**Background**

A rental firm leases welding cells to suppliers of car bodies and truck cabs. It needs a floor-mounted, six-axis spot welding robot with its own C-type servo gun. Units change site several times a year, are set up by different crews, and run two shifts. The control cabinet is bought separately.

**Goals**

- Carry 210 kg at the tool flange, gun included, and reach 2.64 m from the base's turning axis to the wrist centre.
- Serve stations all round the base, with no dead sector.
- Turn at 75 degrees/s or more on the three main axes, and 110 on the wrist axes.
- Squeeze with 4 kN, open 60 mm and weld with 10 kA.
- Return to a weld spot within 0.2 mm, also after a gun change on site.
- Hold its position when power fails, and remember it through a year in store.
- Let a fitter renew the gun's supply line without opening a drive.

**Constraints**

- 200 units a year.
- Works cost up to 45,000 euros, cabinet excluded.
- At most 1,500 kg with the gun, lifted by a truck with forks 130 x 60 mm.
- The foot, with its connectors, stands within 850 x 750 mm.
- Tool face to ISO 9409-1-125-6-M10, so that other guns fit.
- Cooling water arrives at 4 bar.
- Body shop air at 5 to 45 °C, with weld spatter and dust.

The designer's answer:

**What 210 kg at full stretch asks**

The payload weighs 2,060 N. With the wrist straight, the flange lies up to 1.49 m from the elbow axis, so the payload alone asks 3,070 N m there. With the arm's own weight I estimate 4,650. At the shoulder, with the lower arm 80 degrees forward, the payload alone asks 2,060 x 2.565 = 5,280 N m. The wrist has it easier: 2,060 x 0.24 = 494 N m on axis 5.

**Six joints in a row**

A palletizer's parallel links would keep the tool level and relieve the elbow, but a weld gun must point anywhere. So the arm is serial: 312 mm from axis 1 to the shoulder, 1,092 to the elbow, and 1,253 from there to the wrist centre. The lower arm stops 80 degrees forward, so they reach 312 + 1,092 x sin 80° + 1,253 = 2,640. A lower arm of 1,075 would fall 16 mm short.

Every joint has a two-stage cycloidal reducer. Its own main bearings carry the joint, and it stands the shocks of hired-out work better than a strain wave gear. Axes 2 and 3 share one size, rated 4,900 N m at 211 to 1. A 6 kW motor gives 28.6 x 211 x 0.85 = 5,130 N m, so the reducer sets the limit. At 3,000 rpm the joint turns at 85 degrees/s.

One motor type serves axes 1 to 3 and a smaller one axes 4 to 6. The cost aim decides that: two types to buy and stock instead of six.

**Springs hold the shoulder**

The shoulder's 5,280 N m, before the arm's own weight, already exceeds 4,900. A larger motor and reducer would cost more and heat up just by holding. A gas cylinder is compact, but loses pressure in store. I choose three nested coil springs in a barrel behind the shoulder. They pull on a crank of 240 mm, at 82 N/mm together. The pull grows from 13.7 kN with the arm upright to 33.3 kN at the forward limit, where it gives 7,850 N m.

The springs never unload the rod's eye, so the eye runs on a PTFE liner that needs no grease. The barrel swings on two removable trunnion caps.

**Three drives through one forearm**

Motors at the wrist would save long shafts. But three of 11 kg at 1.23 m add 400 N m to the elbow's 4,650, which passes its rating. They stand above the elbow instead, and drive three concentric shafts.

The wheels have 82, 75 and 37 teeth. The 82-tooth wheel's pinion clears the 75-tooth wheel by 3 mm, so each motor comes out alone with its pinion.

The middle shaft is 902 mm long. If it runs 30 K warmer than its housing, it grows 0.3 mm, too much for a bevel mesh. The two bevel pinions on this axis therefore sit on short stubs in the wrist's own bearings, and sliding splines join these to the long shafts. The wrist also draws off whole. Shims set each bevel gear to its marked distance.

Axes 4 and 5 are rated 1,400 N m and axis 6 800.

**A full circle, and still a stop**

A fixed stop and lug take their own width out of the circle. Here a lever hangs in a slot under the turret's nose. The base's lug pushes it over until it lies on the slot's end, 2 degrees past either limit, and it falls back by its weight. It is soft steel: a full-speed hit, some 4.3 kJ by estimate, bends it, short of the 6.5 kJ that would slide it off the lug, and it is renewed.

**The gun's frame takes the squeeze**

The cylinder gives 4.5 kN, 242 mm in front of the middle of the C-arm's joint. That is 1,090 N m between two 10 mm plates of 7075. Dowels 72 mm apart take it. With their share of the squeeze itself, the front one in each plate carries 8.7 kN.

Current reaches the ram through a copper bar and a laminated shunt, which rolls in an arch as the gun opens. A 10 mm bakelite disc and insulating bushes keep it out of the robot. The electrode holders are hollow for cooling water.

For a gun change the bracket stays on the flange. Four threaded dowels are drawn, ten screws undone and the supply line freed at the transformer; the same dowels bring the gun back to place.

**Iron at 200 a year**

Base, turret, lower arm, elbow housing, forearm, wrist body and tilting housing are sand-cast in ductile iron. Weldments would need long fitting and stress relief, and aluminium would need thicker sections for the same stiffness. At this volume patterns and core boxes pay, and the cost aim settles it.

Casting asks for 3 mm of stock on machined faces, and for draft. Turret, elbow and tilting housing are moulded in stacked cores, so their upright walls need none. Cores keep mass down: the lower arm is a box of 266 x 115 with 16 mm walls. Peak motor torque and balancer together put 20 kN m into it; over a section modulus of about 0.6 million mm³ that is 33 MPa, under a third of the 120 or so that notched ductile iron bears in fatigue. Stiffness governs, not strength.

Gears are hobbed and case-hardened, shafts turned and ground, and the gun's aluminium parts laser-cut or milled. Motors, reducers, bevel pairs, transformer and cylinder are bought.

**Lines that get torn**

Three conduits rise through a 74 mm sleeve in axis 1, clear of the grease. The leads of motors 3 to 6 climb inside the lower arm. The gun's line wears fastest, so it runs outside the links in clips, to a spring retractor on the forearm with 900 mm in reserve. Both cross axes 2 and 3 along them, so they mostly twist there.

Each motor has a brake and an absolute encoder. In store the six encoders draw 0.3 mA. Two lithium cells of about 2.4 Ah last 4.8 / 0.0003 = 16,000 hours, and either can be changed while the other feeds.

**Building it and taking it apart**

The turret gets its reducer, stop lever and cable sleeve, and is lowered on the base. Shoulder reducer, motors and lower arm follow. The upper arm is built aside: wheels and shafts go into the open gear case, then the motor plate, then the wrist slides on the splines. The hand's two cross drives go in as whole cartridges, and two jacking screws push each out again. The balancer comes next and the gun last. New grease goes in at nipples and drives the old out of drain ports. Reducer 4 is greased for life, and the elbow's gear case has nipples only.

**Against the brief**

The larger reducer and motor that the payload may call for aren't in the model, nor the castings with room for them.

- Payload: partly missed. Axis 3 holds 4,650 of its 4,900 N m with the load's centre on the flange face; each 100 mm further out adds 210. Axis 2 needs up to 5,700 N m at 60 degrees back, 16 per cent over its rating though under half its peak. The cycle's mean torque must allow for both. It has to be worked out for the hardest weld cycle, with the load's true centre; an axis whose mean passes 4,900 N m needs the next larger reducer and motor, and castings with room for them, at more cost and mass.
- Reach: met, 2,640 mm with the lower arm at its forward limit.
- Full circle: met, 180 degrees either way. With the gun on, its supply line allows axes 4 and 6 together one turn either way. The controller must be set to hold them to that, and to keep the gun off the retractor.
- Speed: met, 85 degrees/s at least on the main axes against 75, and 125 on the wrist against 110.
- Gun: 70 mm against 60, met. The cylinder gives 4.5 kN at peak but 3 kN steadily, so 4 kN is met for short squeezes. The root-mean-square force, which heats the motor, is to be worked out and tested over the weld cycle; past 3 kN it needs a larger cylinder. The transformer is rated 12 kA; heating of the whole circuit is to be tested.
- Repeat within 0.2 mm, also after a gun change: to be tested.
- Holding without power: a brake on every motor; to be tested under load.
- Two shifts: not shown. The life of reducers, gears, springs and rod eye has to be worked out from the weld cycle.
- Memory: met by calculation, about 1.8 years for the six axes with fresh cells, against one. The gun's own encoder isn't fed by these cells, so its cylinder has an absolute one that needs no battery.
- Gun line renewed without opening a drive: met; it runs from its own inlet through axis 1's sleeve, then outside the links.
- Mass: 1,280 to 1,360 kg estimated; to be weighed.
- Forks: met for size, open for an uneven lift. The pockets open 189 x 74 mm. The pedestal of motor 1 stands 40 mm into the near one, which leaves 149 for a fork 130 wide; an opening of 149 would leave only 109. At 1,500 kg, shared evenly, each of the four loops lifts 3.7 kN, at most 143 mm outside the turret's plate. About the inner end of the loop's tab, that pulls the outer M12 screw with 3.7 x 205 x 44 / (44² + 16²) = 15 kN, under a fifth of its proof load. The tab's neck, 60 x 19 mm, bends at 147 MPa, under half its yield point. If only two loops bear, it sees 294 of some 335 MPa, too close for a truck's jolts: the shares must be worked out from the mass centre, or the neck thickened.
- Foot: met, 750 x 660 mm of 850 x 750 with its connectors, before the cabinet's plugs are on; these must fit the 100 mm left behind and 90 beside.
- Tool face: met, with six M10 on a 125 mm circle, an 80 mm pilot and a 10 mm dowel hole.
- Water flow at 4 bar, running at 5 to 45 °C, and sealing against dust and spatter: to be tested.
- Works cost: not costed; quotes must be summed against the 45,000 euros before release. Iron castings, two motor types and a shared reducer for axes 2 and 3 serve it.

design.py (build123d, millimetres) builds the pieces and their assembly, and ends with product, the parts list, where each made piece names the folder of its shop programs. Its other words: bodies: what moves as one, the first standing still; joins: how the copies of a body hold; joints: a tree, each at 0 in the pose drawn; stops: copies that meet at the end of a range; loops: pins that close a linkage; couples: gears, screws, belts and cables; followers: pushed along until they touch; springs: their two ends; cables: drawn only; order: each copy with the way it comes from, and how far; show: about six seconds of the product at work; stands: false if it is held, hung or bolted down; mounted: what a wall, door or bench holds; pushed: stays until it is moved on; yearly: how many are made in a year; spec: the ratings, loads, sizes and flows of such a product; drives: what moves each axis; tools: tool points with their payload. Part 1 of 6:

FILE: design.py
"""Six-axis spot welding robot, 210 kg payload, 2.64 m reach, with a C-type servo gun."""

import functools
import math
from dataclasses import dataclass, replace

from build123d import *


# ---------------------------------------------------------------- axes and pose
SHOULDER_X, SHOULDER_Z = -312, 680  # axis 2; the arm reaches toward -x
ARM_LENGTH = 1092  # axis 2 to axis 3
ELBOW_OFFSET = 240  # axis 3 to axis 4
FOREARM_LENGTH = 1230  # axis 3 to the wrist centre
WRIST_LENGTH = 240  # wrist centre to the tool flange
ARM_LEAN, FOREARM_RISE = 19, 40
ELBOW_ANGLE = FOREARM_RISE - ARM_LEAN
ARM_BACK, ARM_FORWARD = 60, 80  # from upright
ELBOW_UP, ELBOW_DOWN = 105, 75  # from square to the lower arm
WRIST_BEND = 125
OVERRUN = 1  # the buffers are met this far past the controller's limits
INSULATOR = 10  # the disc between tool flange and gun

WORLD = Location()
SHOULDER = Pos(SHOULDER_X, 0, SHOULDER_Z)
ARM = SHOULDER * Rot(0, ARM_LEAN, 0)  # z along the lower arm
ELBOW = ARM * Pos(0, 0, ARM_LENGTH) * Rot(0, ELBOW_ANGLE, 0)  # -x along the forearm
TUBE = ELBOW * Pos(0, 0, ELBOW_OFFSET) * Rot(0, -90, 0)  # z along axis 4, x up
WRIST = TUBE * Pos(0, 0, FOREARM_LENGTH)
TILT = WRIST * Rot(0, -FOREARM_RISE, 0)  # z along axis 6
GUN = TILT * Pos(0, 0, WRIST_LENGTH + INSULATOR) * Rot(0, 90, 0)  # on the disc's face, square to the floor

# ---------------------------------------------------------------- standards and fits
PITCH = {3: 0.5, 4: 0.7, 5: 0.8, 6: 1, 8: 1.25, 10: 1.5, 12: 1.75, 16: 2}  # ISO 261 coarse
CLEARANCE = {3: 3.4, 4: 4.5, 5: 5.5, 6: 6.6, 8: 9, 10: 11, 12: 13.5, 16: 17.5}  # ISO 273 medium
HEAD = {3: 5.5, 4: 7, 5: 8.5, 6: 10, 8: 13, 10: 16, 12: 18, 16: 24}  # ISO 4762
HEXAGON = {3: 2.5, 4: 3, 5: 4, 6: 5, 8: 6, 10: 8, 12: 10, 16: 14}
KEYS = {5: (12, 3, 2.3), 6: (14, 3.5, 2.8), 10: (50, 5, 3.3)}  # DIN 6885 A by width: length, depth in the shaft, depth in the hub
# The tube shafts take the 5 and 6 mm keys too: the deeper ones of their diameters would cut through their walls
GROOVES = {2: (1.5, 2.8), 3: (2.5, 4)}  # O-rings by cord: the groove's depth and width, for a squeeze of 25 and 17 per cent
PLAY = 0.05  # a pilot or journal is this much under its bore
PRESS = 0.014  # a seat for a hub or a bearing is this much over its size
HUB_FIT = 0.02  # a wheel that shares such a seat with a bearing is ground this much under it, P7
DOWEL_FIT = 0.01  # a tapped dowel is this much over its reamed hole, m6 in H7
DOWEL_FLOAT = 2  # the second dowel of a pair stands in a slot that points at the first, and is this much longer than wide
SHRINK = 0.07  # a ground end that its fit alone holds is this much over its socket
STOCK = 3  # what the foundry leaves on the faces that are machined
RUBBER_FIT = 0.3  # a rubber-coated seal is this much over its bore
LEAD_IN = 0.5
BREAK = 0.3  # cut edges that a hand meets are broken by this much
BACKLASH, SPLINE_PLAY = 0.12, 0.04

UP, DOWN = Rot(0, 0, 0), Rot(180, 0, 0)  # which way a part's z points
FAR, NEAR = Rot(-90, 0, 0), Rot(90, 0, 0)  # +y, -y
REAR, FRONT = Rot(0, 90, 0), Rot(0, -90, 0)  # +x, -x
ABOVE = (Align.CENTER, Align.CENTER, Align.MIN)


def polar(radius, angle):
    return radius * math.cos(math.radians(angle)), radius * math.sin(math.radians(angle))


def circle(pitch_d, count, start=0, without=()):
    """Evenly spaced spots on a pitch circle."""
    return tuple(polar(pitch_d / 2, start + 360 * k / count) for k in range(count) if k not in without)


def grid(xs, ys):
    return tuple((x, y) for x in xs for y in ys)


@dataclass(frozen=True, eq=False)
class Screws:
    """Socket cap screws of one size, grade 12.9, set with threadlocker unless they are called dry. Their heads bear on seat, whose z points to the heads; they pass through grip; sunk is their counterbore's depth."""

    d: int
    length: int
    seat: Location
    spots: tuple
    grip: float
    sunk: float = 0

    def places(self, frame=WORLD):
        return [frame.inverse() * self.seat * Pos(x, y) for x, y in self.spots]

    @property
    def thread(self):
        """Depth of full thread that they need."""
        return math.ceil(self.length - self.grip + 1.5 * PITCH[self.d])


@dataclass(frozen=True)
class Bearing:
    """Deep groove ball bearing to ISO 15; land is the inner ring's outside."""

    name: str
    bore: int
    outer: int
    width: int
    land: float
    grams: int


# The sizes that run fast with both rings pressed are bought with C3 clearance, which the two fits take up
B6004 = Bearing("ball bearing 6004 C3, 20 x 42 x 12", 20, 42, 12, 28, 69)
B6007 = Bearing("ball bearing 6007 C3, 35 x 62 x 14", 35, 62, 14, 46, 150)
B6207 = Bearing("ball bearing 6207, 35 x 72 x 17", 35, 72, 17, 48, 290)
B6011 = Bearing("sealed ball bearing 6011-2RS C3, 55 x 90 x 18", 55, 90, 18, 68, 390)
B6820 = Bearing("ball bearing 6820, 100 x 125 x 13", 100, 125, 13, 110, 310)
B6910 = Bearing("sealed ball bearing 6910-2RS, 50 x 72 x 12", 50, 72, 12, 58, 130)
B6911 = Bearing("ball bearing 6911, 55 x 80 x 13", 55, 80, 13, 64, 185)


@dataclass(frozen=True)
class Ring:
    """An O-ring with its middle at z, and the section of its groove: two radii, two heights."""

    bore: int
    cord: int
    z: float
    groove: tuple


def radial_ring(pilot_d, cord, z):
    depth, width = GROOVES[cord]
    return Ring(int(pilot_d - 2 * depth), cord, z, (pilot_d / 2 - depth, pilot_d / 2 + 1, z - width / 2, z + width / 2))


def face_ring(bore, face, cord=2):
    depth, width = GROOVES[cord]
    return Ring(bore, cord, face - depth / 2, ((bore + cord - width) / 2, (bore + cord + width) / 2, face - depth, face + 1))


@dataclass(frozen=True)
class Motor:
    """AC servo motor with brake and absolute encoder: the flange's face lies on z = 0, the shaft points to +z, the sockets to +y."""

    name: str
    square: int
    notch: int  # the corners are open from here outward, for the screws
    flange: int
    body: int
    cap_d: int
    cap: int
    pilot_d: float
    bolt_circle: int
    bolt: int
    shaft_d: int
    shaft: int
    key: int
    end_screw: int
    sockets: tuple  # power, signal
    kilograms: float

    def screws(self, place, length):
        return Screws(self.bolt, length, place * Pos(0, 0, -self.flange) * DOWN, circle(self.bolt_circle, 4, 45), self.flange)

    @property
    def pilot_ring(self):
        return radial_ring(self.pilot_d, 2, 3.2)

    def hub_screw(self, place, length):
        return Screws(self.end_screw, length, place * Pos(0, 0, self.shaft + HUB_WALL), ((0, 0),), HUB_WALL)


HUB_WALL = 8  # between a motor shaft's end and the head of its screw
MOTOR_PILOT = 6
MAIN_MOTOR = Motor("AC servo motor 6 kW, 28.6 N m at 2000 rpm, 72 N m and 3000 rpm at most, 400 V 15 A, 24 V brake, absolute encoder, thermal protector, shaft seal", 176, 60, 18, 270, 108, 50, 114.3, 200, 12, 35, 79, 10, 8,
                   (Pos(0, 88, -180) * FAR * Rot(0, 0, 180), Pos(0, 54, -295) * FAR * Rot(0, 0, 180)), 30)
WRIST_MOTOR = Motor("AC servo motor 2.5 kW, 12 N m at 2000 rpm, 36 N m and 3000 rpm at most, 400 V 7 A, 24 V brake, absolute encoder, thermal protector, shaft seal", 130, 44, 12, 190, 84, 37, 110, 145, 8, 22, 55, 6, 6,
                    (Pos(22, 60, -172) * FAR * Rot(0, 0, -90), Pos(-22, 60, -172) * FAR * Rot(0, 0, -90)), 11)
PLUG_THREAD, PLUG_D, PLUG_HEIGHT, PLUG_LENGTH, SOCKET_HEIGHT = 20, 22, 13, 92, 6


@dataclass(frozen=True, eq=False)
class Reducer:
    """Two-stage cycloidal reducer with its own main bearings and lip seal: the carrier's face lies on z = 0, the body toward -z."""

    name: str
    place: Location
    ratio: int
    carrier_d: int
    spigot_d: int
    bore: int
    race: int  # the main bearings' radial section
    body_d: int
    flange_d: int
    nose: int  # from the carrier's face back to the case,
    flange: tuple  # to the flange's two faces
    length: int  # and to the rear
    grams: tuple  # case, carrier, input, a main bearing, seal

    @property
    def pilot(self):
        """Diameter and length of the pilot behind the flange; a short case is piloted on its rear step."""
        rear = self.length - self.flange[1]
        return (self.body_d, 16) if rear > 20 else (self.body_d - REAR_STEP, rear)

    @property
    def pilot_ring(self):
        d, length = self.pilot
        return radial_ring(d, 3 if length > 10 else 2, -self.flange[1] - 0.55 * length)

    def carrier_screws(self, d, length, spots, grip):
        """From the link into the carrier."""
        return Screws(d, length, self.place * Pos(0, 0, grip), spots, grip)

    def through_screws(self, d, length, spots, grip):
        """Through the carrier into the link."""
        return Screws(d, length, self.place * Pos(0, 0, -grip) * DOWN, spots, grip, self.length - grip)

    def case_screws(self, d, length, spots):
        """Through the case's flange into the link behind it."""
        return Screws(d, length, self.place * Pos(0, 0, -self.flange[0]), spots, self.flange[1] - self.flange[0])


SPIGOT = 4  # height of a carrier's spigot
REAR_STEP = 10  # a reducer's rear is this much under its pilot

# ---------------------------------------------------------------- base
FOOT_X, FOOT_Y, FOOT_HEIGHT, FOOT_PAD = (-330, 380), 330, 38, 4
FOOT_PADS, PAD_HALF = grid((FOOT_X[0] + 80, FOOT_X[1] - 80), (80 - FOOT_Y, FOOT_Y - 80)), 68
ANCHOR_D, ANCHORS = 24, grid((-285, 335), (-215, 215)) + grid((-215, 265), (-285, 285))  # eight M20 anchor bolts
DRUM_R, DRUM_WALL, DECK_Z, DECK = 250, 18, 235, 30
BOX_X, BOX_Y, BOX_Z = 385, 115, 226  # the connector box at the rear
WINDOW_Y, WINDOW_Z = 86, (62, 192)
PANEL = Pos(BOX_X, 0, 127) * REAR * Rot(0, 0, 90)  # the connector plate: x across, y up
PANEL_SIZE = (218, 166, 6)
PANEL_SCREWS = Screws(6, 16, PANEL * Pos(0, 0, PANEL_SIZE[2]), grid((-98, 98), (-55, 0, 55)), PANEL_SIZE[2])
INLET_X, INLET_CUTOUT, INLET_FLANGE = (-58, -8), (35, 86), (44, 114, 5)  # heavy-duty connectors, size 16B
INLETS = [PANEL * Pos(x, 0, PANEL_SIZE[2]) for x in INLET_X]
INLET_SCREWS = Screws(4, 10, PANEL * Pos(0, 0, PANEL_SIZE[2] + INLET_FLANGE[2]), tuple((x + a, b) for x in INLET_X for a, b in grid((-16, 16), (-51.5, 51.5))), INLET_FLANGE[2])
BOARD_SIZE, BOARD_HOLES, STANDOFF = (58, 104, 1.6), grid((-24, 24), (-47, 47)), 12
CELL_SPOTS, PEG_D = grid((-9.5, 9.5), (-7,)), 2.64  # the plus pins of two AA holders, Keystone 2460
PEG_HOLES = tuple((x + a, y + b) for x, y in CELL_SPOTS for a, b in ((-6, 2.75), (6, 49.23)))
BOARD = PANEL * Pos(50, 0, -STANDOFF) * DOWN
BOARD_SCREWS = Screws(3, 6, BOARD * Pos(0, 0, BOARD_SIZE[2]), BOARD_HOLES, BOARD_SIZE[2])
EARTH_PALM, EARTH_WASHER = 1.7, (5.6, 9.2, 1.2)  # the lug's palm; a spring lock washer, pressed flat
EARTH_SCREW = Screws(5, 8, PANEL * DOWN * Pos(0, 0, EARTH_PALM + EARTH_WASHER[2]), ((50, 57),), EARTH_PALM + EARTH_WASHER[2])  # dry, on bare metal
EARTH_TERMINAL = EARTH_SCREW.places()[0] * Pos(0, 0, -EARTH_SCREW.grip) * Rot(0, 0, 180)
GUN_INLET, GUN_INLET_SIZE, GUN_INLET_PAD = Pos(-8, DRUM_R + 18, 112) * FAR, (72, 6, 40, 44), (46, 165, 8)  # flange, its thickness, hole, tail; half the pad's width, its top, what it stands proud
GUN_INLET_FACING = GUN_INLET_SIZE[0] + 4
GUN_INLET_SCREWS = Screws(6, 16, GUN_INLET * Pos(0, 0, GUN_INLET_SIZE[1]), circle(59, 4, 45), GUN_INLET_SIZE[1])
# The end stop of axis 1: a lever hangs in a slot under the turret's nose, and falls back plumb whenever it is let go. A lug on the base pushes it over, until it lies on the slot's end 2 degrees past either limit
# Its sleeve takes a slow overrun. Hit with 210 kg at full reach and speed, 4.3 kJ, the soft steel bar bends 30 degrees over the slot's mouth at 130 kN, and is renewed; it would take 6.5 kJ before it slid off the lug
LEVER_R, LEVER_TURN, PIVOT_Z, LEVER_SWING = 290, 3, 410, 22
LEVER, STOP_LUG = Rot(0, 0, LEVER_TURN) * Pos(-LEVER_R, 0, PIVOT_Z), Rot(0, 0, LEVER_TURN) * Pos(LEVER_R, 0, 268)  # the lever's pivot, along x; the middle of the lug's top
LEVER_D, LEVER_Z, LEVER_GROOVE, LEVER_SLEEVE = 50, (-176, 24), (47, -170, -110), (46, 64, 60)
PIVOT, PIVOT_PULLER = (25, 100), (16, 24)  # dowel pin ISO 8735, and the thread that draws it
LEVER_SLOT, LEVER_WALL, LEVER_MOUTH = (56, 36), 25, 88  # the slot's width, 3 clear of the lever on each raw side, and its room round the pivot; its walls; half the length of the rim round its mouth
LEVER_HOUSE = LEVER_SLOT[0] / 2 + LEVER_WALL
KEEPER_SEAT = (30, 2)  # diameter and depth of the spot faces round the pivot and under its keeper
PIVOT_HEAD = LEVER * FRONT * Pos(0, 0, LEVER_HOUSE - 1 - KEEPER_SEAT[1])
KEEPER, KEEPER_WASHER = PIVOT_HEAD * Pos(0, -20), (8.4, 24, 2)  # a wide washer laps over the pivot's end, and keeps it in
KEEPER_SCREW = Screws(8, 12, KEEPER * Pos(0, 0, KEEPER_WASHER[2]), ((0, 0),), KEEPER_WASHER[2])
STOP_LUG_X, STOP_LUG_HALF = (-52, 50), 12
BLOCK_X, BLOCK_Y, BLOCK_Z = (330, 378), 89, 296  # the block on the connector box, which backs the lug

# ---------------------------------------------------------------- axis 1
REDUCER_1 = Reducer("hollow cycloidal reducer, 500 across, 31 to 1, 4900 N m", Pos(0, 0, DECK_Z) * DOWN, 31, 380, 180, 102, 14, 440, 500, 10, (75, 100), 108, (27000, 83000, 16500, 5600, 200))
SKIRT_R, SKIRT_Z = 255, DECK_Z + REDUCER_1.flange[1]
CARRIER_1_SCREWS = REDUCER_1.carrier_screws(16, 55, circle(300, 16), DECK)
CASE_1_SCREWS = REDUCER_1.case_screws(12, 45, circle(472, 24, 90, without=(0,)))  # none under the pinion
MODULE_1, CENTRE_TEETH, PINION_1_TEETH, GEAR_1_Z, GEAR_ROOM_Z = 2.5, 144, 24, (351, 369), 373
MOTOR_1_Y, PEDESTAL_Z = -MODULE_1 * (CENTRE_TEETH + PINION_1_TEETH) / 2, 514
MOTOR_1 = Pos(0, MOTOR_1_Y, PEDESTAL_Z) * DOWN
WELL_R, WELL_FLOOR, PINION_BEARING_Z = 38, 345, 396  # the pinion's well is closed underneath, and holds its bearing
CENTRE_BEARING_Z, SEAL_Z, SEAL_SIZE, SLEEVE_Z = 374, 390, (80, 100, 10), 412
SLEEVE_FOOT, SLEEVE_BORE = DECK_Z - SPIGOT - 8, 74  # its three conduits need 69
SLEEVE_SCREWS = Screws(6, 20, Pos(0, 0, SLEEVE_FOOT) * DOWN, circle(124, 4, 45), 8)
GREASE_INLET, REMOTE_NIPPLE = Pos(*polar(45.5, 45), SLEEVE_FOOT) * DOWN, PANEL * Pos(50, 58, PANEL_SIZE[2])  # a hose takes the grease under reducer 1

# ---------------------------------------------------------------- turret
PLATE_X, PLATE_Y, PLATE_Z, PLATE_FRONT = (-240, 198), (-245, 345), (360, 392), -397
PEDESTAL_SQUARE, PEDESTAL_CORNER, PEDESTAL_PLATE, PEDESTAL_D, PEDESTAL_FOOT_R = 206, 22, 28, 160, 60
BUTTRESS_X, BUTTRESS_Y = (-240, -204), -100
CHEEK_R, CHEEK_Y = 235, (-15, 20)
MOTOR_2 = SHOULDER * Pos(0, -112, 0) * FAR * Rot(0, 0, 180)
REDUCER_2 = Reducer("cycloidal reducer, 325 across, 211 to 1, 4900 N m", SHOULDER * Pos(0, 62, 0) * FAR, 211, 244, 100, 58, 9, 284, 325, 26, (38, 62), 115, (10200, 37000, 2000, 1450, 80))
CASE_2_SCREWS = REDUCER_2.case_screws(12, 45, circle(305, 16, 11.25))
CARRIER_2_SCREWS = REDUCER_2.carrier_screws(16, 55, circle(190, 12, 15 + ARM_LEAN), 30)
TRUNNION = Vector(312, 155, 688)
BRACKET_GAP, BRACKET, BOSS, BOSS_R, BRACKET_TOP = 157, 28, 34, 75, 744  # from the balancer's middle to each bracket; its thickness, and at the boss
CAP_SEAT_R = BOSS_R - 8
BOSS_ROOM = 5  # between the brackets' raw faces and the barrel's bosses; the turned shoulders of the caps guide the barrel
NEAR_WALL, FAR_WALL = TRUNNION.Y - BRACKET_GAP - BRACKET, TRUNNION.Y + BRACKET_GAP
BOLSTER_X, GUSSET_X, GUSSET_TOE, GUSSET_TOP = (-60, 0), (78, 102), 180, 510  # a bolster under the plate ties the far bracket to the skirt, and a gusset braces its front edge
PAD_X, PAD_Z, PAD_SIZE = (116, 175), 631, (33, 92)  # two pads for a valve or junction box, M8
PAD_THREADS = [Pos(x, NEAR_WALL - 2, PAD_Z + z) * NEAR for x, z in grid(PAD_X, (-29, 29))]
ARM_BUFFER, POST_R, POST_Y = (100, 40, 12, 25), 222, 92  # the buffers of axis 2: diameter, height, stud and its length; where they stand on their post
LUG_ANGLE = 22  # the forward stop lug meets its buffer this far short of plumb
POST_POCKET = ((-356, 78, 14), (-294, 78, 14), (-294, 124, 14), (-356, 124, 14))  # the post is cored from below
MARK_SIZE, MARK_R, MARK_ANGLE = (26, 16, 2), 256, -16
MARKS = (SHOULDER * Rot(0, MARK_ANGLE, 0) * Pos(0, CHEEK_Y[0], MARK_R) * NEAR, ARM * Rot(0, MARK_ANGLE, 0) * Pos(0, 24, MARK_R + 16) * NEAR)
MARK_SCREWS = [Screws(4, 10, mark * Pos(0, 0, MARK_SIZE[2]), ((-8, 0), (8, 0)), MARK_SIZE[2]) for mark in MARKS]

# Fork pockets: z runs outward from the plate's edge, y up from its top
LOOP_SIZE, LOOP_WALL, LOOP_THICK, LOOP_PITCH, TAB = (227, 112), 15, 60, 345, (62, 23)  # the pedestal of motor 1 takes 40 of the near opening, and leaves 149
FORK_BAR = (60, 15, 78)  # width, thickness, and its middle out from the plate
POCKETS = (Pos(-33, PLATE_Y[0], PLATE_Z[1]) * NEAR, Pos(-133, PLATE_Y[1], PLATE_Z[1]) * Rot(0, 0, 180) * NEAR)
POCKET_SCREWS = [Screws(12, 40, pocket * Pos(0, TAB[1], 0) * FAR, grid((-LOOP_PITCH / 2, LOOP_PITCH / 2), (18, 46)), TAB[1]) for pocket in POCKETS]

# ---------------------------------------------------------------- lower arm
ARM_X, ARM_Y, ARM_CORNER, ARM_WALL = (-143, 123), (45, 160), 28, 16
ARM_MID = sum(ARM_Y) / 2
HUB_R, DISH_R, HEAD_R, HEAD_Y = 168, 118, 160, 36
CORE_HOLE_D, CORE_HOLES = 80, ((-5, 410), (-5, 730))
CABLE_WAY_D, CABLE_WAY_Y = 46, 120
CABLE_BUSHES = (ARM * Pos(0, CABLE_WAY_Y, DISH_R + 4), ARM * Pos(0, CABLE_WAY_Y, ARM_LENGTH - DISH_R - 4) * DOWN)
STOP_HALF, STOP_R, STOP_Y, ELBOW_BUFFER = 11, 182, 12, (32, 60, 25)  # the block that the buffers of axis 3 meet: half its angle, its place; their width, length and height
CRANK_R, CRANK_ANGLE, EYE_R, PIN_D, BALL_WIDTH = 240, 1, 48, 40, 28  # the balancer's pin lies behind axis 2
CRANK = ARM * Rot(0, CRANK_ANGLE, 0) * Pos(CRANK_R, TRUNNION.Y, 0)
CRANK_Y = (50, TRUNNION.Y - BALL_WIDTH / 2)
CRANK_POCKET = (25, 72)  # the crank is cored from the near side: half the pocket's width, and its floor
PIN_HEAD, PIN_SOCKET = 8, 45
PIN_SCREW = Screws(16, 100, CRANK * FAR * Pos(0, 0, BALL_WIDTH / 2 + PIN_HEAD), ((0, 0),), PIN_HEAD + BALL_WIDTH + PIN_SOCKET)
ARM_BUFFERS = (SHOULDER * Rot(0, LUG_ANGLE, 0) * Pos(ARM_BUFFER[1], POST_Y, -POST_R) * FRONT,
               SHOULDER * Rot(0, ARM_BACK + OVERRUN + CRANK_ANGLE, 0) * Pos(POST_R, POST_Y, -EYE_R - ARM_BUFFER[1]))  # the crank meets the second

# ---------------------------------------------------------------- balancer
PIN_REACH = (CRANK.position - TRUNNION).length
BALANCER = Pos(TRUNNION) * Rot(0, -90 - math.degrees(math.asin((TRUNNION.Z - CRANK.position.Z) / PIN_REACH)), 0)  # z toward the pin
BARREL_D, BARREL_WALL, BARREL_Z, TRUNNION_SEAT, TRUNNION_BOSS_D, JOURNAL_D = 273, 12.5, (-188, 320), 130, 80, 50
SPRING_SEAT_Z, PISTON, SEAT_STEP, ROD_D, ROD_LENGTH, ROD_NECK, GUIDE_D = 316, 12, 4, 60, 475, 86, 35
PISTON_Z = PIN_REACH - ROD_NECK - ROD_LENGTH  # with the arm upright it stands 8 clear of the rear cover


@dataclass(frozen=True)
class Spring:
    """At both ends it stands on a step of its own, so high, and the next step pilots its bore."""

    outside: int
    wire: int
    coils: float  # active
    free: int
    step: int

    @property
    def pilot(self):
        return self.outside - 2 * self.wire - 2

    @property
    def fitted(self):
        return SPRING_SEAT_Z - PISTON_Z - PISTON - 2 * self.step


# The three springs give 82 N/mm together: 13.7 kN with the arm upright, 33.3 kN at its forward limit. Their moment is 2900, 4600, 6250 and 7850 N m at 30, 45, 60 and 80 degrees forward
# They are of silicon-chromium steel, peened and preset, with ground ends. On the coils' inside they see at most 355 MPa in shear upright, 640 at 60 degrees and 790 at the limit, where they lie 15 or more from solid
# None is freely longer than 4.6 mean diameters, so none can buckle between its flat seats
OUTER_SPRING, MIDDLE_SPRING, INNER_SPRING = Spring(242, 24, 7.5, 650, 0), Spring(187, 18, 10, 670, SEAT_STEP), Spring(144, 15, 12, 590, 2 * SEAT_STEP)
COVER_THICK, COVER_SPIGOT = 16, 3
COVER_SCREWS = Screws(6, 25, BALANCER * Pos(0, 0, BARREL_Z[0] - 9) * DOWN, circle(BARREL_D - BARREL_WALL, 12, 15), 9, COVER_THICK - 9)
CAPS = [Pos(TRUNNION) * side * Pos(0, 0, BRACKET_GAP + BOSS) for side in (NEAR, FAR)]
CAP_SCREWS = [Screws(8, 20, cap * Pos(0, 0, 6), circle(112, 8), 6, 8) for cap in CAPS]
LUG_THICK, LUG_Z = 15, 50
REAR_BOSS, VENT = (120, 12), (4, -48, 0)  # diameter and height; the vent's size and place
JACK_SCREWS = Screws(12, 20, BALANCER * Pos(0, 0, BARREL_Z[0] - COVER_THICK - REAR_BOSS[1]) * DOWN, circle(88, 4, 45), 0)  # long screws put in their place take the springs' load off the pin
CAP_DISC, PULLER_SPOTS = (94, 5), circle(66, 2, -20)  # two M6 draw a trunnion cap

# ---------------------------------------------------------------- elbow
REDUCER_3 = replace(REDUCER_2, name=REDUCER_2.name + ", long input gear", place=ELBOW * Pos(0, 60, 0) * FAR, grams=(10200, 37000, 2600, 1450, 80))
ELBOW_R, ELBOW_Y, RECESS_R, RECESS_Y = 155, (-160, -2), 140, -140
FLARE_R, FLARE_Y, FLARE_TOP = 163, -30, 152  # the drum widens to the reducer's flange, with a flat under motor 6
MOTOR_3 = ELBOW * Pos(0, -172, 0) * FAR * Rot(0, 0, 180)
MOTOR_FLANGE, MOTOR_FLANGE_SIZE, MOTOR_FLANGE_PILOT = ELBOW * Pos(0, RECESS_Y, 0) * FAR, (276, 16), (220, 10)  # it lies in the drum's recess
MOTOR_FLANGE_SCREWS = Screws(8, 20, MOTOR_FLANGE * Pos(0, 0, 9) * DOWN, tuple(polar(126, 90 * k + a) for k in range(4) for a in (-21, 0, 21)), MOTOR_FLANGE_SIZE[1] - 9, 9)
CASE_3_SCREWS = REDUCER_3.case_screws(12, 45, circle(305, 16, without=(12,)))
CARRIER_3_SCREWS = REDUCER_3.carrier_screws(16, 55, circle(190, 12, 15 - ELBOW_ANGLE), 30)
ELBOW_STOPS = [(ELBOW * Rot(0, -way * (angle + OVERRUN + STOP_HALF), 0), way) for angle, way in ((ELBOW_UP, 1), (ELBOW_DOWN, -1))]
ELBOW_BUFFERS = [place * Pos(way * ELBOW_BUFFER[2], STOP_Y, -STOP_R) * Rot(0, -90 * way, 0) for place, way in ELBOW_STOPS]
BUFFER_SCREWS = [Screws(6, 16, place * Pos(0, 0, 5), grid((0,), (-18, 18)), 5, ELBOW_BUFFER[2] - 5) for place in ELBOW_BUFFERS]
END_COVERS, END_COVER_SIZE = [screws.seat for screws in (CARRIER_2_SCREWS, CARRIER_3_SCREWS)], (128, 8, 12)  # diameter, thickness, spigot
END_COVER_SCREWS = [Screws(6, 16, place * Pos(0, 0, END_COVER_SIZE[1]), circle(114, 4), END_COVER_SIZE[1]) for place in END_COVERS]
# The gear case, along axis 4 from axis 3: motors, plate, room, front wall, forearm
MOTOR_FACE, CASE_REAR, CASE_ROOM, CASE_SEAT, CASE_FRONT, ROOT = 80, 105, 200, 212, 222, 235
CASE_Y, CASE_TOP, CASE_BOTTOM, CASE_WALL, PLATE_BOTTOM = 140, 185, -104, 19, -94
WHEEL_ROOM_D = 174  # bored through the gear case, round wheels 4 and 5
# A box saddle, cored from the gear room, carries the gear case on the drum; its haunch reaches over the reducer's flange, under the case's far half
SADDLE_Y, SADDLE_THROAT, HAUNCH, HAUNCH_COVE = (-136, 60), 5, 32, 9  # the radius under the motor plate; the haunch's depth, and its radius round the flange
SUMP_X, SUMP_Y, SUMP_FLOOR = (-188, -134), (-104, -36), 92
PLATE_CHAMFER = 7  # the motor plate's lower edge clears the drum on its way in
MOTOR_PLATE_SCREWS = Screws(8, 35, TUBE * Pos(0, 0, MOTOR_FACE + 9) * DOWN, grid((-60, 40, 135), (-130.5, 130.5)) + grid((176,), (-45, 45)), CASE_REAR - MOTOR_FACE - 9, 9)
DOWELS, DOWEL_SIZE = grid((-10,), (-130.5, 130.5)), (8, 20)
CASE_NIPPLES = ((-19, 153), (114, 154))  # up from axis 4, along it

# ---------------------------------------------------------------- wrist drive
MODULE, WHEEL_TEETH, PINION_TEETH = 2, {4: 82, 5: 75, 6: 37}, {4: 48, 5: 43, 6: 33}  # wheel 5 is the smaller, so pinion 4 passes it with 3 to spare, however it stands
MOTOR_SPOTS = {4: (112, -66), **{n: polar(MODULE * (WHEEL_TEETH[n] + PINION_TEETH[n]) / 2, angle) for n, angle in ((5, 34), (6, -106.6))}}  # up and across from axis 4: centre distances 130, 118, 70
GEAR_Z = {4: (174, 192), 5: (151, 169), 6: (114, 134)}
WRIST_MOTORS = {n: TUBE * Pos(x, y, MOTOR_FACE) * Rot(0, 0, 0 if n == 6 else -90) for n, (x, y) in MOTOR_SPOTS.items()}
ROOT_SPIGOT_D, ROOT_SPIGOT, ROOT_SOCKET = 110, 8, 8.5  # the spigot only centres; the flange alone bears
ROOT_SCREWS = Screws(12, 45, TUBE * Pos(0, 0, CASE_SEAT) * DOWN, circle(144, 12, 15), ROOT - CASE_SEAT)
ROOT_R, TUBE_R, TUBE_WALL, WRIST_DRUM_R, STEM_FACE = 98, (76, 71), 12, 112, 1020
REDUCER_4 = Reducer("sealed hollow cycloidal reducer, greased for life, 216 across, 81 to 1, 1600 N m", TUBE * Pos(0, 0, STEM_FACE), 81, 156, 72, 60, 6, 186, 216, 6, (28, 45), 95, (4700, 10200, 1400, 400, 35))
FOREARM_END = STEM_FACE - REDUCER_4.flange[1]
CASE_4_SCREWS = REDUCER_4.case_screws(8, 35, circle(202, 12, 15))
CARRIER_SPOTS = circle(128, 12, 90, without=(0, 6))
CARRIER_4_SCREWS = REDUCER_4.through_screws(10, 100, CARRIER_SPOTS, 84)
OUTER_SHAFT_Z, OUTER_KEYS, OUTER_TUBE = (190, 920), (208, 905), (60, 44)
MIDDLE_SHAFT_Z, MIDDLE_KEY, MIDDLE_TUBE = (150, 1052), 161, (40, 26)
CORE_SHAFT_Z, CORE_KEY, CORE_D = (93, 1060), 121, 22
STEM_BEARING_Z, SPACER_RING = -85, (20, 28, 2)
FOREARM_PAD = (-43, (395, 455))  # a low pad on top of the tube: its near edge, its two ends

# ---------------------------------------------------------------- wrist
STEM_R, STEM_NECK_R, STEM_HEAD_R, STEM_Y, STEM_FACING_D = 88, 49, 74, (-52, 50), 166
REDUCER_5 = Reducer("cycloidal reducer, 230 across, 52 to 1, 1600 N m", TILT * Pos(0, STEM_Y[1], 0) * NEAR, 52, 156, 108, 40, 6, 186, 230, 10, (48, 64), 72, (4200, 8700, 780, 400, 35))
CARRIER_5_SCREWS = Screws(10, 75, WRIST * Pos(0, STEM_Y[1] + 60, 0) * FAR, CARRIER_SPOTS, 60, 12)
FAR_CHEEK_R, FAR_CHEEK_Y = 117, (STEM_Y[1] + REDUCER_5.nose, STEM_Y[1] + REDUCER_5.flange[0])
REDUCER_COVER, REDUCER_COVER_THICK = TILT * Pos(0, STEM_Y[1] + REDUCER_5.flange[1], 0) * FAR, 20
CASE_5_SCREWS = Screws(8, 40, REDUCER_COVER * Pos(0, 0, 8), circle(206, 12, 15), 24, 12)
CROSS_TEETH, CROSS_GEAR_Z, CROSS_HUB_Z, CROSS_KEYS = (72, 52), (83, 97), (82, 98), (24.5, 90)  # the spur stage in the near cheek
CROSS_PITCH = MODULE * sum(CROSS_TEETH) / 2
NEAR_CHEEK_R, NEAR_CHEEK_Y, CHEEK_RIM, SLEEVE_SEAT = (88, 68), (-100, -55), 12, 69
CROSS = [TILT * Pos(0, 0, z) * NEAR for z in (0, CROSS_PITCH)]  # the two cross shafts
SLEEVE_PILOT_D, SLEEVE_FLANGE, SLEEVE_END, SLEEVE_CIRCLE = 62, (88, 6), 32, 76
# Each cross drive is pressed together on the bench, and goes in and comes out whole: its screws pass through holes in its gear, and two M6 in its flange jack it out
SLEEVE_SPOTS, SLEEVE_JACKS, JACK_THREAD, CROSS_WAY_D = circle(SLEEVE_CIRCLE, 4, 45), circle(SLEEVE_CIRCLE, 2), 6, 11
CROSS_SHOULDER = SLEEVE_END + B6911.width
CROSS_SCREWS = [Screws(6, 16, place * Pos(0, 0, SLEEVE_SEAT + SLEEVE_FLANGE[1]), SLEEVE_SPOTS, SLEEVE_FLANGE[1]) for place in CROSS]
GEAR_COVER, GEAR_COVER_THICK = TILT * Pos(0, NEAR_CHEEK_Y[0], 0) * NEAR, 10
GEAR_COVER_SPOTS = tuple(polar(NEAR_CHEEK_R[0] - CHEEK_RIM / 2, a) for a in (0, -45, -90, -135, 180)) + tuple(
    (x, CROSS_PITCH + y) for x, y in (polar(NEAR_CHEEK_R[1] - CHEEK_RIM / 2, a) for a in (9, 55, 125, 171)))
GEAR_COVER_SCREWS = Screws(5, 16, GEAR_COVER * Pos(0, 0, 5), GEAR_COVER_SPOTS, 5, 5)
BEVEL_5, BEVEL_6, BEVEL_TOE = (2.5, 25, 40), (2, 20, 24), 0.75  # module, pinion's and wheel's teeth; the teeth take a quarter of the cone
BEVEL_5_BACK, BEVEL_6_BACK = (68, 44), (35, SLEEVE_END)  # from the cones' apex to the shoulders behind pinion and wheel
SHIM = 0.5  # behind each bevel gear: picked from 0.1 to 0.9, in steps of 0.05, to set the mounting distance that is marked on the gear, for 0.24 of backlash
BEVEL_ROOM, BEVEL_ROOM_Y = (66, -41), 22  # the bore round pinion 5 and its end; reducer 5's pilot is cut down to here, round the wheel
WRIST_SEAL = (62, 80, 7)
NOSE_R, FLANGE_D, FLANGE_THICK = 88, 160, 20
REDUCER_6 = Reducer("cycloidal reducer, 170 across, 111 to 1, 800 N m", TILT * Pos(0, 0, WRIST_LENGTH - FLANGE_THICK), 111, 116, 50, 30, 4, 140, 170, 2, (12, 24), 60, (2300, 3700, 320, 200, 20))
NOSE_FACE = WRIST_LENGTH - FLANGE_THICK - REDUCER_6.flange[1]
NOSE_ROOM = (REDUCER_6.body_d - REAR_STEP + 4, WRIST_LENGTH - FLANGE_THICK - REDUCER_6.length - 2)  # round and under the reducer's rear
CASE_6_SCREWS = REDUCER_6.case_screws(8, 25, circle(155, 10))
CARRIER_6_SCREWS = Screws(8, 25, REDUCER_6.place * Pos(0, 0, 11), circle(100, 12, 15), 11, 9)
# Tool flange ISO 9409-1-125-6-M10: pitch circle 125, six M10, pilot 80 H7, dowel 10 H7
TOOL_CIRCLE, TOOL_PILOT, TOOL_DOWEL = 125, (80, 8), (10, 16)
TOOL_DOWEL_SPOTS, DOWEL_DEPTH = circle(TOOL_CIRCLE, 2, 30), 10  # the flange's dowel and the bracket's: each ends inside the insulating disc
FLANGE_GREASE_Z, FLANGE_RECESS = 6, 7

# ---------------------------------------------------------------- gun: x forward is negative, from the insulating disc's face
GUN_HALF, GUN_PLATE, GUN_BRACKET = 67, 10, (40, 160)  # between the side plates; the bracket's thickness and height
FLANGE_FACE = TILT * Pos(0, 0, WRIST_LENGTH)
BRACKET_FACE, BRACKET_PILOT = FLANGE_FACE * Pos(0, 0, INSULATOR), (63, 6)
TOOL_BUSH, TOOL_WASHER, TOOL_SEAT = (13, 21, 2), (10.5, 20, 2), (22, 25)  # each screw's insulating bush: tube, collar and its thickness; the counterbore, and the metal under it
TOOL_SEATS = [BRACKET_FACE * Pos(x, y, TOOL_SEAT[1]) for x, y in circle(TOOL_CIRCLE, 6)]
TOOL_SCREWS = Screws(10, 55, BRACKET_FACE * Pos(0, 0, TOOL_SEAT[1] + TOOL_BUSH[2] + TOOL_WASHER[2]), circle(TOOL_CIRCLE, 6), INSULATOR + TOOL_SEAT[1] + TOOL_BUSH[2] + TOOL_WASHER[2])
ELECTRODE_X, C_ARM_THICK, FIXED_Z, HOLDER_D = -330, 44, -599, 30
ROD_TIP_Z, SHANK, CAP_SIZE, GUN_GAP, GUN_OPENING = -380, 158, (16, 18, 12, 10), 10, 70  # the cap: diameter, length, and its shank's
TAPER, CAP_GAP = 0.1, 1  # caps and moving holder sit in 1 in 10 tapers, which grip, seal and carry the current; their shoulders stay clear
HOLDER_TAPER, HOLDER_NECK, HOLDER_FLATS = (19, 25), (20, -45), (17, -30, -14)  # diameter and length; the holder's thick part and its end; spanner flats
C_ARM_END, HOLDER_END, SLIT = -251, -150, 3  # the fixed holder is clamped in the C-arm's slit end
TRANSFORMER_X, TRANSFORMER_Z, TRANSFORMER_SEAMS = (-230, -80), (20, 330), (75, 150)
TERMINAL_X, TERMINAL_Z = ((-160, -132), (-120, -80)), -16  # for the bus bar and for the strap
WATER_FITTINGS, FITTING_LENGTH = [GUN * Pos(TRANSFORMER_X[0], side * 54, 290) * FRONT for side in (-1, 1)], 24
CYLINDER_NIPPLES = [GUN * Pos(x, -42, z) * NEAR for x, z in ((-330, -195), (-310, -232))]  # for its screw and its guide
RAM, RAM_HEAD_Z, RAM_REAR = 36, -310, ELECTRODE_X + 52
GLAND = GUN * Pos(-151, GUN_HALF + 32, 171) * FAR  # the supply enters the transformer through the far plate's window
SIDE_PLATES = [GUN * Pos(0, y, 0) * NEAR for y in (-GUN_HALF, GUN_HALF + GUN_PLATE)]
ARM_SPACERS = [GUN * Pos(-88, 0, -204) * side * Pos(0, 0, C_ARM_THICK / 2) for side in (NEAR, FAR)]
C_ARM = GUN * NEAR
MOVING_HOLDER, FIXED_HOLDER = GUN * Pos(ELECTRODE_X, 0, ROD_TIP_Z), GUN * Pos(ELECTRODE_X, 0, FIXED_Z)
HOLDER_FLAT = ROD_TIP_Z - SHANK - 2 * (CAP_SIZE[1] + CAP_GAP) - GUN_GAP - FIXED_Z  # where the fixed cap stands, above its holder's axis
SOCKETS = [MOVING_HOLDER * Pos(0, 0, -SHANK) * DOWN, FIXED_HOLDER * Pos(0, 0, HOLDER_FLAT)]
ELECTRODE_CAPS = [place * Pos(0, 0, CAP_GAP) for place in SOCKETS]


def gun_screws(d, length, spots, grip=GUN_PLATE):
    """The same screws through both side plates; spots are (x, z)."""
    return [Screws(d, length, GUN * Pos(0, way * (GUN_HALF + GUN_PLATE), 0) * side, tuple((x, -way * z) for x, z in spots), grip) for way, side in ((-1, NEAR), (1, FAR))]


BRACKET_SCREWS = gun_screws(8, 25, grid((-20,), (-68, -50, -12, 12, 48)))
TRANSFORMER_SCREWS = gun_screws(8, 25, grid((-214, -92), (112, 234)))
CYLINDER_SCREWS = gun_screws(8, 25, ((-366, -110), (-338, -110), (-363, -328)) + grid((-352, -320), (102, 128)))
C_ARM_SPOTS = grid((-120, -56), (-168, -240))
C_ARM_SCREWS = gun_screws(10, 75, C_ARM_SPOTS, GUN_HALF + GUN_PLATE - C_ARM_THICK / 2)
# Dowels through the side plates set both electrodes to the flange, and take the weld force's moment: their size and spots (x, z)
GUN_DOWELS = {"bracket": ((6, 20), grid((-9,), (52, -59))), "cylinder": ((6, 20), ((-352, -110), (-363, -310))), "C-arm": ((10, 70), grid((-124, -52), (-204,)))}
# For a gun change the bracket stays on the flange: its four dowels are drawn by their threads, its ten screws undone, and the gun slides off it
DOWEL_PULLER, BRACKET_HALF, BRACKET_LEAD = (4, 6), GUN_HALF - PLAY, 1.5
DOWEL_HEADS = {name: [GUN * Pos(x, way * (GUN_HALF + GUN_PLATE), z) * side for way, side in ((-1, NEAR), (1, FAR)) for x, z in spots] for name, (_, spots) in GUN_DOWELS.items()}
HOLDER_SCREWS = Screws(8, 40, C_ARM * Pos(0, -625, C_ARM_THICK / 2), ((-236, 0), (-206, 0)), (C_ARM_THICK - SLIT) / 2)
HOLDER_THREADS = [place * Pos(0, 0, -C_ARM_THICK) * DOWN for place in HOLDER_SCREWS.places(C_ARM)]
POCKET_DEPTH, C_ARM_TOP, C_ARM_EDGE, HOLDER_TIP = 12, -140, 3, -18
STRAP_SCREW = Screws(12, 30, GUN * Pos(-76, 0, C_ARM_TOP + 8), ((0, 0),), 8)
STRAP_LUG, LUG_BARREL = STRAP_SCREW.places()[0] * Pos(0, 0, -STRAP_SCREW.grip), (-31, 0, 45)
# The shunt is a pack of copper foils, 250 long between its pressed ends. It stands in an arch between the ram and a bus bar, and rolls there at a steady radius through the whole stroke
SHUNT_WIDTH, SHUNT_THICK, SHUNT_LENGTH, LUG_REACH, FOOT_REACH = 50, 10, 250, 33, 25  # each end reaches so far above its screws
BUS_BAR_X, BUS_BAR_Z, BUS_BAR_SPOTS = (TERMINAL_X[0][0] - 15, TERMINAL_X[0][0]), (-275, 16), grid((0,), (-13, 13))
SHUNT_LUG, SHUNT_FOOT = GUN * Pos(RAM_REAR, 0, -328) * REAR * Rot(0, 0, 180), GUN * Pos(BUS_BAR_X[0], 0, -250) * FRONT  # x points up
SHUNT_SCREW = Screws(12, 30, SHUNT_LUG * Pos(0, 0, SHUNT_THICK), ((0, 0),), SHUNT_THICK)
FOOT_SCREWS = Screws(10, 25, SHUNT_FOOT * Pos(0, 0, SHUNT_THICK), BUS_BAR_SPOTS, SHUNT_THICK)
BUS_BAR_SCREWS = Screws(10, 30, GUN * Pos(BUS_BAR_X[0], 0, 0) * FRONT, BUS_BAR_SPOTS, BUS_BAR_X[1] - BUS_BAR_X[0])
RAM_SCREWS = Screws(6, 12, GUN * Pos(ELECTRODE_X + 30, 0, ROD_TIP_Z) * DOWN, grid((0,), (-26, 26)), 0)  # they close the ram's water ways
# Each holder is a tube: the water runs up a cooling tube to the cap's back, and returns round it
WATER_BORES, WATER_THREAD, WATER_PORTS, ADAPTOR_LENGTH = (6, 9), (10, 1, 10), (-6.5, 6.5), 26  # moving and fixed holder; size, pitch, depth
WATER_ADAPTOR, WATER_PLUG = GUN * Pos(HOLDER_END, 0, FIXED_Z) * REAR, FIXED_HOLDER * Pos(HOLDER_TIP, 0, 0) * FRONT

# ---------------------------------------------------------------- harness
CONDUIT_D, ARM_CONDUIT_D, GUN_CONDUIT_D = 26, 36, 32  # bores of 21 and 30 take four and eight leads, half full
CLIP_SCREW_X = {CONDUIT_D: 24, ARM_CONDUIT_D: 29, GUN_CONDUIT_D: 27}
CLIPS = (Pos(-PEDESTAL_SQUARE / 2, -165, PEDESTAL_Z - PEDESTAL_PLATE / 2 - CLIP_SCREW_X[CONDUIT_D]) * FRONT, TUBE * Pos(CASE_TOP, -50, 135) * REAR * Rot(0, 0, 180))
ARM_CLIPS = (Pos(-222, -160, PLATE_Z[1]) * Rot(0, 0, 85), Pos(-412, 220, PLATE_Z[1]), TUBE * Pos(80, CASE_Y, 150) * FAR * Rot(0, 0, -90))
# The gun's conduit wears, so it runs outside the links, where it can be renewed: round the turret's nose and up the lower arm's far face
GUN_CLIPS = (Pos(sum(BUTTRESS_X) / 2, BUTTRESS_Y, 425) * NEAR * Rot(0, 0, 90), Pos(PLATE_FRONT, 250, sum(PLATE_Z) / 2 - CLIP_SCREW_X[GUN_CONDUIT_D]) * FRONT,
             *(ARM * Pos(0, ARM_Y[1], ARM_LENGTH / 2 + z) * FAR for z in (-330, 0, 330)))
CLIP_SCREWS = [Screws(6, 12, clip * Pos(0, 0, 2), ((CLIP_SCREW_X[d], 0),), 2) for d, clips in ((CONDUIT_D, CLIPS), (ARM_CONDUIT_D, ARM_CLIPS), (GUN_CONDUIT_D, GUN_CLIPS)) for clip in clips]
TURRET_CLIPS, ELBOW_CLIPS, LOWER_ARM_CLIPS = ([CLIP_SCREWS[k] for k in which] for which in ((0, 2, 3, 5, 6), (1, 4), (7, 8, 9)))
# On the forearm's far side it runs forward over a spring retractor, turns back into it, lies there in a loop, and slides out of its snout as the wrist turns
RETRACTOR_HALF, RETRACTOR_Y, RETRACTOR_Z, RETRACTOR_END, RETRACTOR_FOOT = 22, (122, 364), (250, 950), 14, 8
LOOP_Y, LOOP_Z, RETRACTOR_GLAND = (144, 342), 372, 840  # the loop's two legs; the middle of its bend, which is drawn 450 forward at most; where its fixed leg is clamped
LOOP_R = (LOOP_Y[1] - LOOP_Y[0]) / 2
RETRACTOR_EYES = [TUBE * Pos(RETRACTOR_HALF + GUN_CONDUIT_D / 2 + 6, y, z) for y, z in ((310, 360), (LOOP_Y[0], RETRACTOR_GLAND))]
RETRACTOR_PADS = ((TUBE_R[0] + 8, 460), (WRIST_DRUM_R + 4, 920))  # height, place
RETRACTOR_SCREWS = [Screws(8, 20, TUBE * Pos(0, y + RETRACTOR_FOOT, z) * FAR, grid((-31, 31), (0,)), RETRACTOR_FOOT) for y, z in RETRACTOR_PADS]

MOTOR_SCREWS = {1: MAIN_MOTOR.screws(MOTOR_1, 35), 2: MAIN_MOTOR.screws(MOTOR_2, 35), 3: MAIN_MOTOR.screws(MOTOR_3, 35), **{n: WRIST_MOTOR.screws(p, 25) for n, p in WRIST_MOTORS.items()}}
MOTORS = {1: (MAIN_MOTOR, MOTOR_1), 2: (MAIN_MOTOR, MOTOR_2), 3: (MAIN_MOTOR, MOTOR_3), **{n: (WRIST_MOTOR, p) for n, p in WRIST_MOTORS.items()}}
HUB_SCREWS = {n: motor.hub_screw(place, 25 if n < 4 else 20) for n, (motor, place) in MOTORS.items()}
NIPPLES = {
    "lower arm": [place * Pos(0, 0, END_COVER_SIZE[1]) for place in END_COVERS],
    "elbow": [TUBE * Pos(x, -CASE_Y - 5, z) * NEAR for x, z in CASE_NIPPLES],
    "hand": [REDUCER_COVER * Pos(0, 0, REDUCER_COVER_THICK)],
    "flange": [REDUCER_6.place * Pos(0, FLANGE_D / 2, FLANGE_GREASE_Z) * FAR],
}
# Grease goes in on one side of each reducer, and drives the old out of a port on its other side
DRAIN_THREAD, DRAIN_WALL = (8, 1), 28

DRAINS = {
    "turret": [Pos(-120, 120, PLATE_Z[1]), SHOULDER * Pos(0, -85, -106) * NEAR],
    "motor flange": [ELBOW * Pos(0, RECESS_Y, -100) * NEAR],
    "wrist": [WRIST * Rot(0, 0, -76) * Pos(STEM_NECK_R, 0, -113) * REAR],
    "gear cover": [GEAR_COVER * Pos(0, 72, GEAR_COVER_THICK)],
    "hand": [TILT * Pos(NOSE_R, 0, 166) * REAR],
}
WELL_PLUG = Pos(0, MOTOR_1_Y - PEDESTAL_D / 2, 424) * NEAR  # it vents the room under motor 1
# O-rings seal the pilots of motors, reducers, covers and cross sleeves, and each carrier's face
# The flat faces of motor plate, forearm and gear cover close metal to metal on a film of flange sealant, which isn't drawn
CARRIER_RINGS = {1: face_ring(107, SPIGOT), 2: face_ring(107, 0), 3: face_ring(107, 0), 4: face_ring(142, 0), 5: face_ring(142, 0), 6: face_ring(55, 0)}
END_COVER_RING, MOTOR_FLANGE_RING = radial_ring(REDUCER_2.spigot_d, 2, -6), radial_ring(MOTOR_FLANGE_PILOT[0], 2, MOTOR_FLANGE_SIZE[1] + 5)
CROSS_SLEEVE_RING = radial_ring(SLEEVE_PILOT_D, 2, SLEEVE_SEAT - 6)
# Drilled marks, which face each other in pairs with the lower arm upright, the forearm level and the wrist straight; axis 2 has its two plates
WITNESS_D, WITNESS_DEPTH = 4, 2
WITNESSES = {
    "base": [Pos(340, -70, BLOCK_Z)], "turret": [Pos(292, -60, 354) * REAR], "lower arm": [ARM * Pos(HEAD_R - 2.3, 52, ARM_LENGTH) * REAR], "elbow": [ELBOW * Pos(FLARE_R, -10, 0) * REAR],
    "forearm": [TUBE * Pos(WRIST_DRUM_R, 0, FOREARM_END - 8) * REAR], "wrist": [TUBE * Pos(STEM_R, 0, STEM_FACE + 9) * REAR, WRIST * Pos(STEM_HEAD_R, -40, 0) * REAR],
    "hand": [TILT * Pos(NEAR_CHEEK_R[0], -70, 0) * REAR, TILT * Pos(NOSE_R, 0, NOSE_FACE - 8) * REAR], "flange": [REDUCER_6.place * Pos(FLANGE_D / 2, 0, FLANGE_THICK / 2) * REAR]}


# ================================================================ features
def outline(points, plane=Plane.XZ):
    """A closed outline; a third number rounds that corner."""
    with BuildSketch(plane) as sketch:
        Polygon(*[p[:2] for p in points], align=None)
        for a, b, radius in (p for p in points if len(p) == 3):
            fillet(sketch.vertices().sort_by_distance((a, b, 0))[0], radius)
    return sketch.sketch


def broken(points, edge=LEAD_IN):
    """A turned profile (radius, z), anticlockwise, with a lead-in chamfer on each square outside corner."""
    out = []
    for a, b, c in zip(points[-1:] + points[:-1], points, points[1:] + points[:1]):
        before, after = Vector(*b) - Vector(*a), Vector(*c) - Vector(*b)
        square = abs(before.dot(after)) < 1e-6 and before.cross(after).Z > 0
        drilled_hole = b[0] < 9 and before.Y + after.Y < 0
        if square and b[0] > 0 and not drilled_hole and min(before.length, after.length) > 2 * edge:
            out += [tuple(Vector(*b) - before.normalized() * edge)[:2], tuple(Vector(*b) + after.normalized() * edge)[:2]]
        else:
            out.append(b)
    return out


def steps(outside, inside=()):
    """The profile of a stepped round piece from (diameter, from, to) rows that rise along z."""
    bore = [(d / 2, z) for d, a, b in inside for z in (a, b)] or [(0, outside[0][1]), (0, outside[-1][2])]
    return broken([(d / 2, z) for d, a, b in outside for z in (a, b)] + bore[::-1])


def spun(points, axis=Axis.Z):
    """A solid of revolution from (radius, height) points about z or y."""
    with BuildPart() as solid:
        revolve(outline(points, Plane.XZ if axis == Axis.Z else Plane.XY), axis)
    return solid.part


def wall(points, y0, y1, edge=0):
    """A wall of that outline (x, z) from y0 to y1, with rounded edges."""
    with BuildPart() as solid:
        extrude(outline(points, Plane.XZ.offset(-y0)), y1 - y0, dir=(0, 1, 0))
        if edge:
            fillet([e for e in solid.edges() if e.bounding_box().size.Y < 1e-3], edge)
    return solid.part


def across(points, x0, x1):
    """A bar of that outline (y, z) from x0 to x1."""
    with BuildPart() as solid:
        extrude(outline(points, Plane.YZ.offset(x0)), x1 - x0, dir=(1, 0, 0))
    return solid.part


def slab(points, z0, z1, draft=0):
    """A slab of that outline (x, y) from z0 to z1, narrowing toward z1 by its draft."""
    with BuildPart() as solid:
        face = outline(points, Plane.XY.offset(z0)).face()
        extrude(face if face.normal_at().Z * (z1 - z0) > 0 else -face, abs(z1 - z0), taper=draft)
    return solid.part


def box(a0, a1, b0, b1, radius=0):
    """The corners of a rectangle."""
    return [(a, b, radius) if radius else (a, b) for a, b in ((a0, b0), (a1, b0), (a1, b1), (a0, b1))]


def round_bar(place, d, z0, z1, mode=Mode.ADD):
    """Adds or cuts a cylinder along the z of place."""
    with Locations(place * Pos(0, 0, min(z0, z1))):
        Cylinder(d / 2, abs(z1 - z0), align=ABOVE, mode=mode)


def drilled(d, depth):
    """The profile of a drilled hole with its 118 degree point, down from z = 0."""
    return [(0, 0), (d / 2, 0), (d / 2, -depth), (0, -depth - d / 2 * math.tan(math.radians(31)))]


def blend(builder, radius, level=None):
    """Rounds the seams that the last feature has made: all, or those at that height."""
    seams = builder.edges(Select.NEW)
    fillet(seams if level is None else [e for e in seams if all(abs((e @ t).Z - level) < 1e-3 for t in (0, 0.5, 1))], radius)


def cut_at(places, tool):
    with Locations(*places):
        add(tool, mode=Mode.SUBTRACT)


def tap_at(places, d, thread):
    """Blind tapped holes: the thread, then the tap drill's run-on and point."""
    cut_at(places, spun([(0, 1), (d / 2, 1), (d / 2, -thread), ((d - PITCH[d]) / 2, -thread), *drilled(d - PITCH[d], thread + 2 * PITCH[d])[2:]]))


def tap(screws, frame=WORLD, through=0):
    """Tapped holes for the screws, in the piece that stands at frame; through: the wall that they run through."""
    places = [place * Pos(0, 0, -screws.grip) for place in screws.places(frame)]
    if through:
        cut_at(places, spun(box(0, screws.d / 2, -through - 1, 1)))
    else:
        tap_at(places, screws.d, screws.thread)


def clear(screws, frame=WORLD):
    """Clearance holes and counterbores for the screws, in the piece that stands at frame."""
    hole, head = CLEARANCE[screws.d] / 2, HEAD[screws.d] / 2 + (1 if screws.d > 6 else 0.5)
    top = [(hole, 0), (head, 0), (head, screws.sunk + 1), (0, screws.sunk + 1)] if screws.sunk else [(hole, 1), (0, 1)]
    cut_at(screws.places(frame), spun([(0, -screws.grip - 3), (hole, -screws.grip - 3), *top]))


def groove(seal):
    add(spun(box(*seal.groove)), mode=Mode.SUBTRACT)


def drain_ports(body, frame=WORLD):
    cut_at([frame.inverse() * place for place in DRAINS[body]], spun(box(0, DRAIN_THREAD[0] / 2, -DRAIN_WALL - 1, 1)))


def witness_marks(body, frame=WORLD):
    cut_at([frame.inverse() * place * Pos(0, 0, 1) for place in WITNESSES[body]], spun(drilled(WITNESS_D, WITNESS_DEPTH + 1)))


def dowel_holes(name, frame):
    """The reamed holes of a set of the gun's dowels, in the piece that stands at frame."""
    (d, length), _ = GUN_DOWELS[name]
    cut_at([frame.inverse() * place * Pos(0, 0, 1) for place in DOWEL_HEADS[name]], spun(drilled(d, length + 2)))


def dowel_slot(spots, d):
    """The outline of the slot round the second of two dowels."""
    (x0, y0), (x1, y1) = spots
    with BuildSketch() as slot:
        with Locations((x1, y1)):
            SlotOverall(d + DOWEL_FLOAT, d, rotation=math.degrees(math.atan2(y1 - y0, x1 - x0)))
    return slot.sketch


def dowel_pair(spots, d, z0, z1):
    """A reamed hole and a slot, right through a plate."""
    round_bar(Pos(*spots[0]), d, z0, z1, Mode.SUBTRACT)
    extrude(Pos(0, 0, z0) * dowel_slot(spots, d), z1 - z0, dir=(0, 0, 1), mode=Mode.SUBTRACT)


def keyseat(d, z, width):
    """A closed keyway in a shaft along z, on its +x side."""
    length, depth, _ = KEYS[width]
    with BuildSketch(Plane.YZ.offset(d / 2 - depth)) as slot:
        with Locations((0, z)):
            SlotOverall(length, width, rotation=90)
    extrude(slot.sketch, depth + 1, mode=Mode.SUBTRACT)


def keyway(d, z0, z1, width):
    """A broached keyway in a hub along z, on its +x side."""
    add(slab(box(0, d / 2 + KEYS[width][2], -width / 2, width / 2), z0, z1), mode=Mode.SUBTRACT)


def fitted_key(d, z, width, length):
    """The key that a bought shaft comes with."""
    with BuildSketch(Plane.YZ) as slot:
        with Locations((0, z)):
            SlotOverall(length, width - PLAY, rotation=90)
    extrude(slot.sketch, d / 2 + KEYS[width][2] - 0.3)


def tip_d(module, teeth):
    return module * (teeth + 2)


def tooth_gap(module, teeth, backlash):
    """The gap between two involute teeth, 20 degrees; it lies on +x."""
    pitch, root, tip = module * teeth / 2, module * (teeth - 2.5) / 2, tip_d(module, teeth) / 2
    base = pitch * math.cos(math.radians(20))
    involute = lambda r: math.degrees(math.tan(a := math.acos(min(1, base / r))) - a)
    half = lambda r: math.degrees((math.pi * module / 2 + backlash) / 2 / pitch) - involute(pitch) + involute(r)
    with BuildSketch() as gap:
        with BuildLine():
            sides = [[polar(r, way * half(r)) for r in (max(root, base), pitch, tip + 0.1)] for way in (-1, 1)]
            for side in sides:
                ThreePointArc(*side)
            floor = [polar(root, -half(root)), polar(root, half(root))] if root < base else []
            Polyline(sides[0][0], *floor, sides[1][0])
            Polyline(sides[0][2], (tip + 1, 0), sides[1][2])
        make_face()
    return gap.sketch


def cut_teeth(module, teeth, z0, z1, backlash=BACKLASH):
    """Teeth on a blank of the tip diameter; the first stands on +x."""
    with BuildPart() as cutter:
        extrude(Pos(0, 0, z0 - 0.5) * tooth_gap(module, teeth, backlash), z1 - z0 + 1, dir=(0, 0, 1))
    with PolarLocations(0, teeth, 180 / teeth):
        add(cutter.part, mode=Mode.SUBTRACT)


def spline_socket(module, teeth):
    """The section of a broached socket for a hobbed spline: its straight flanks touch the teeth on the pitch circle."""
    pitch, half = module * teeth / 2, 90 / teeth
    flank = [Vector(*polar(pitch, half)) + Vector(*polar(height / math.cos(math.radians(20)), half - 20)) for height in (-1.1 * module, 1.15 * module)]
    tooth = [(p.X, -p.Y) for p in flank] + [(p.X, p.Y) for p in flank[::-1]]
    return [tuple(round(c, 3) for c in Vector(*point).rotate(Axis.Z, 360 * k / teeth))[:2] for k in range(teeth) for point in tooth]


def mesh_angle(toward, teeth, mate_teeth, turned=0):
    """How far a gear must be turned to mesh with one that is turned so far, when it lies at the angle toward from it."""
    return toward + 180 - (180 - (toward - turned) * teeth) / mate_teeth
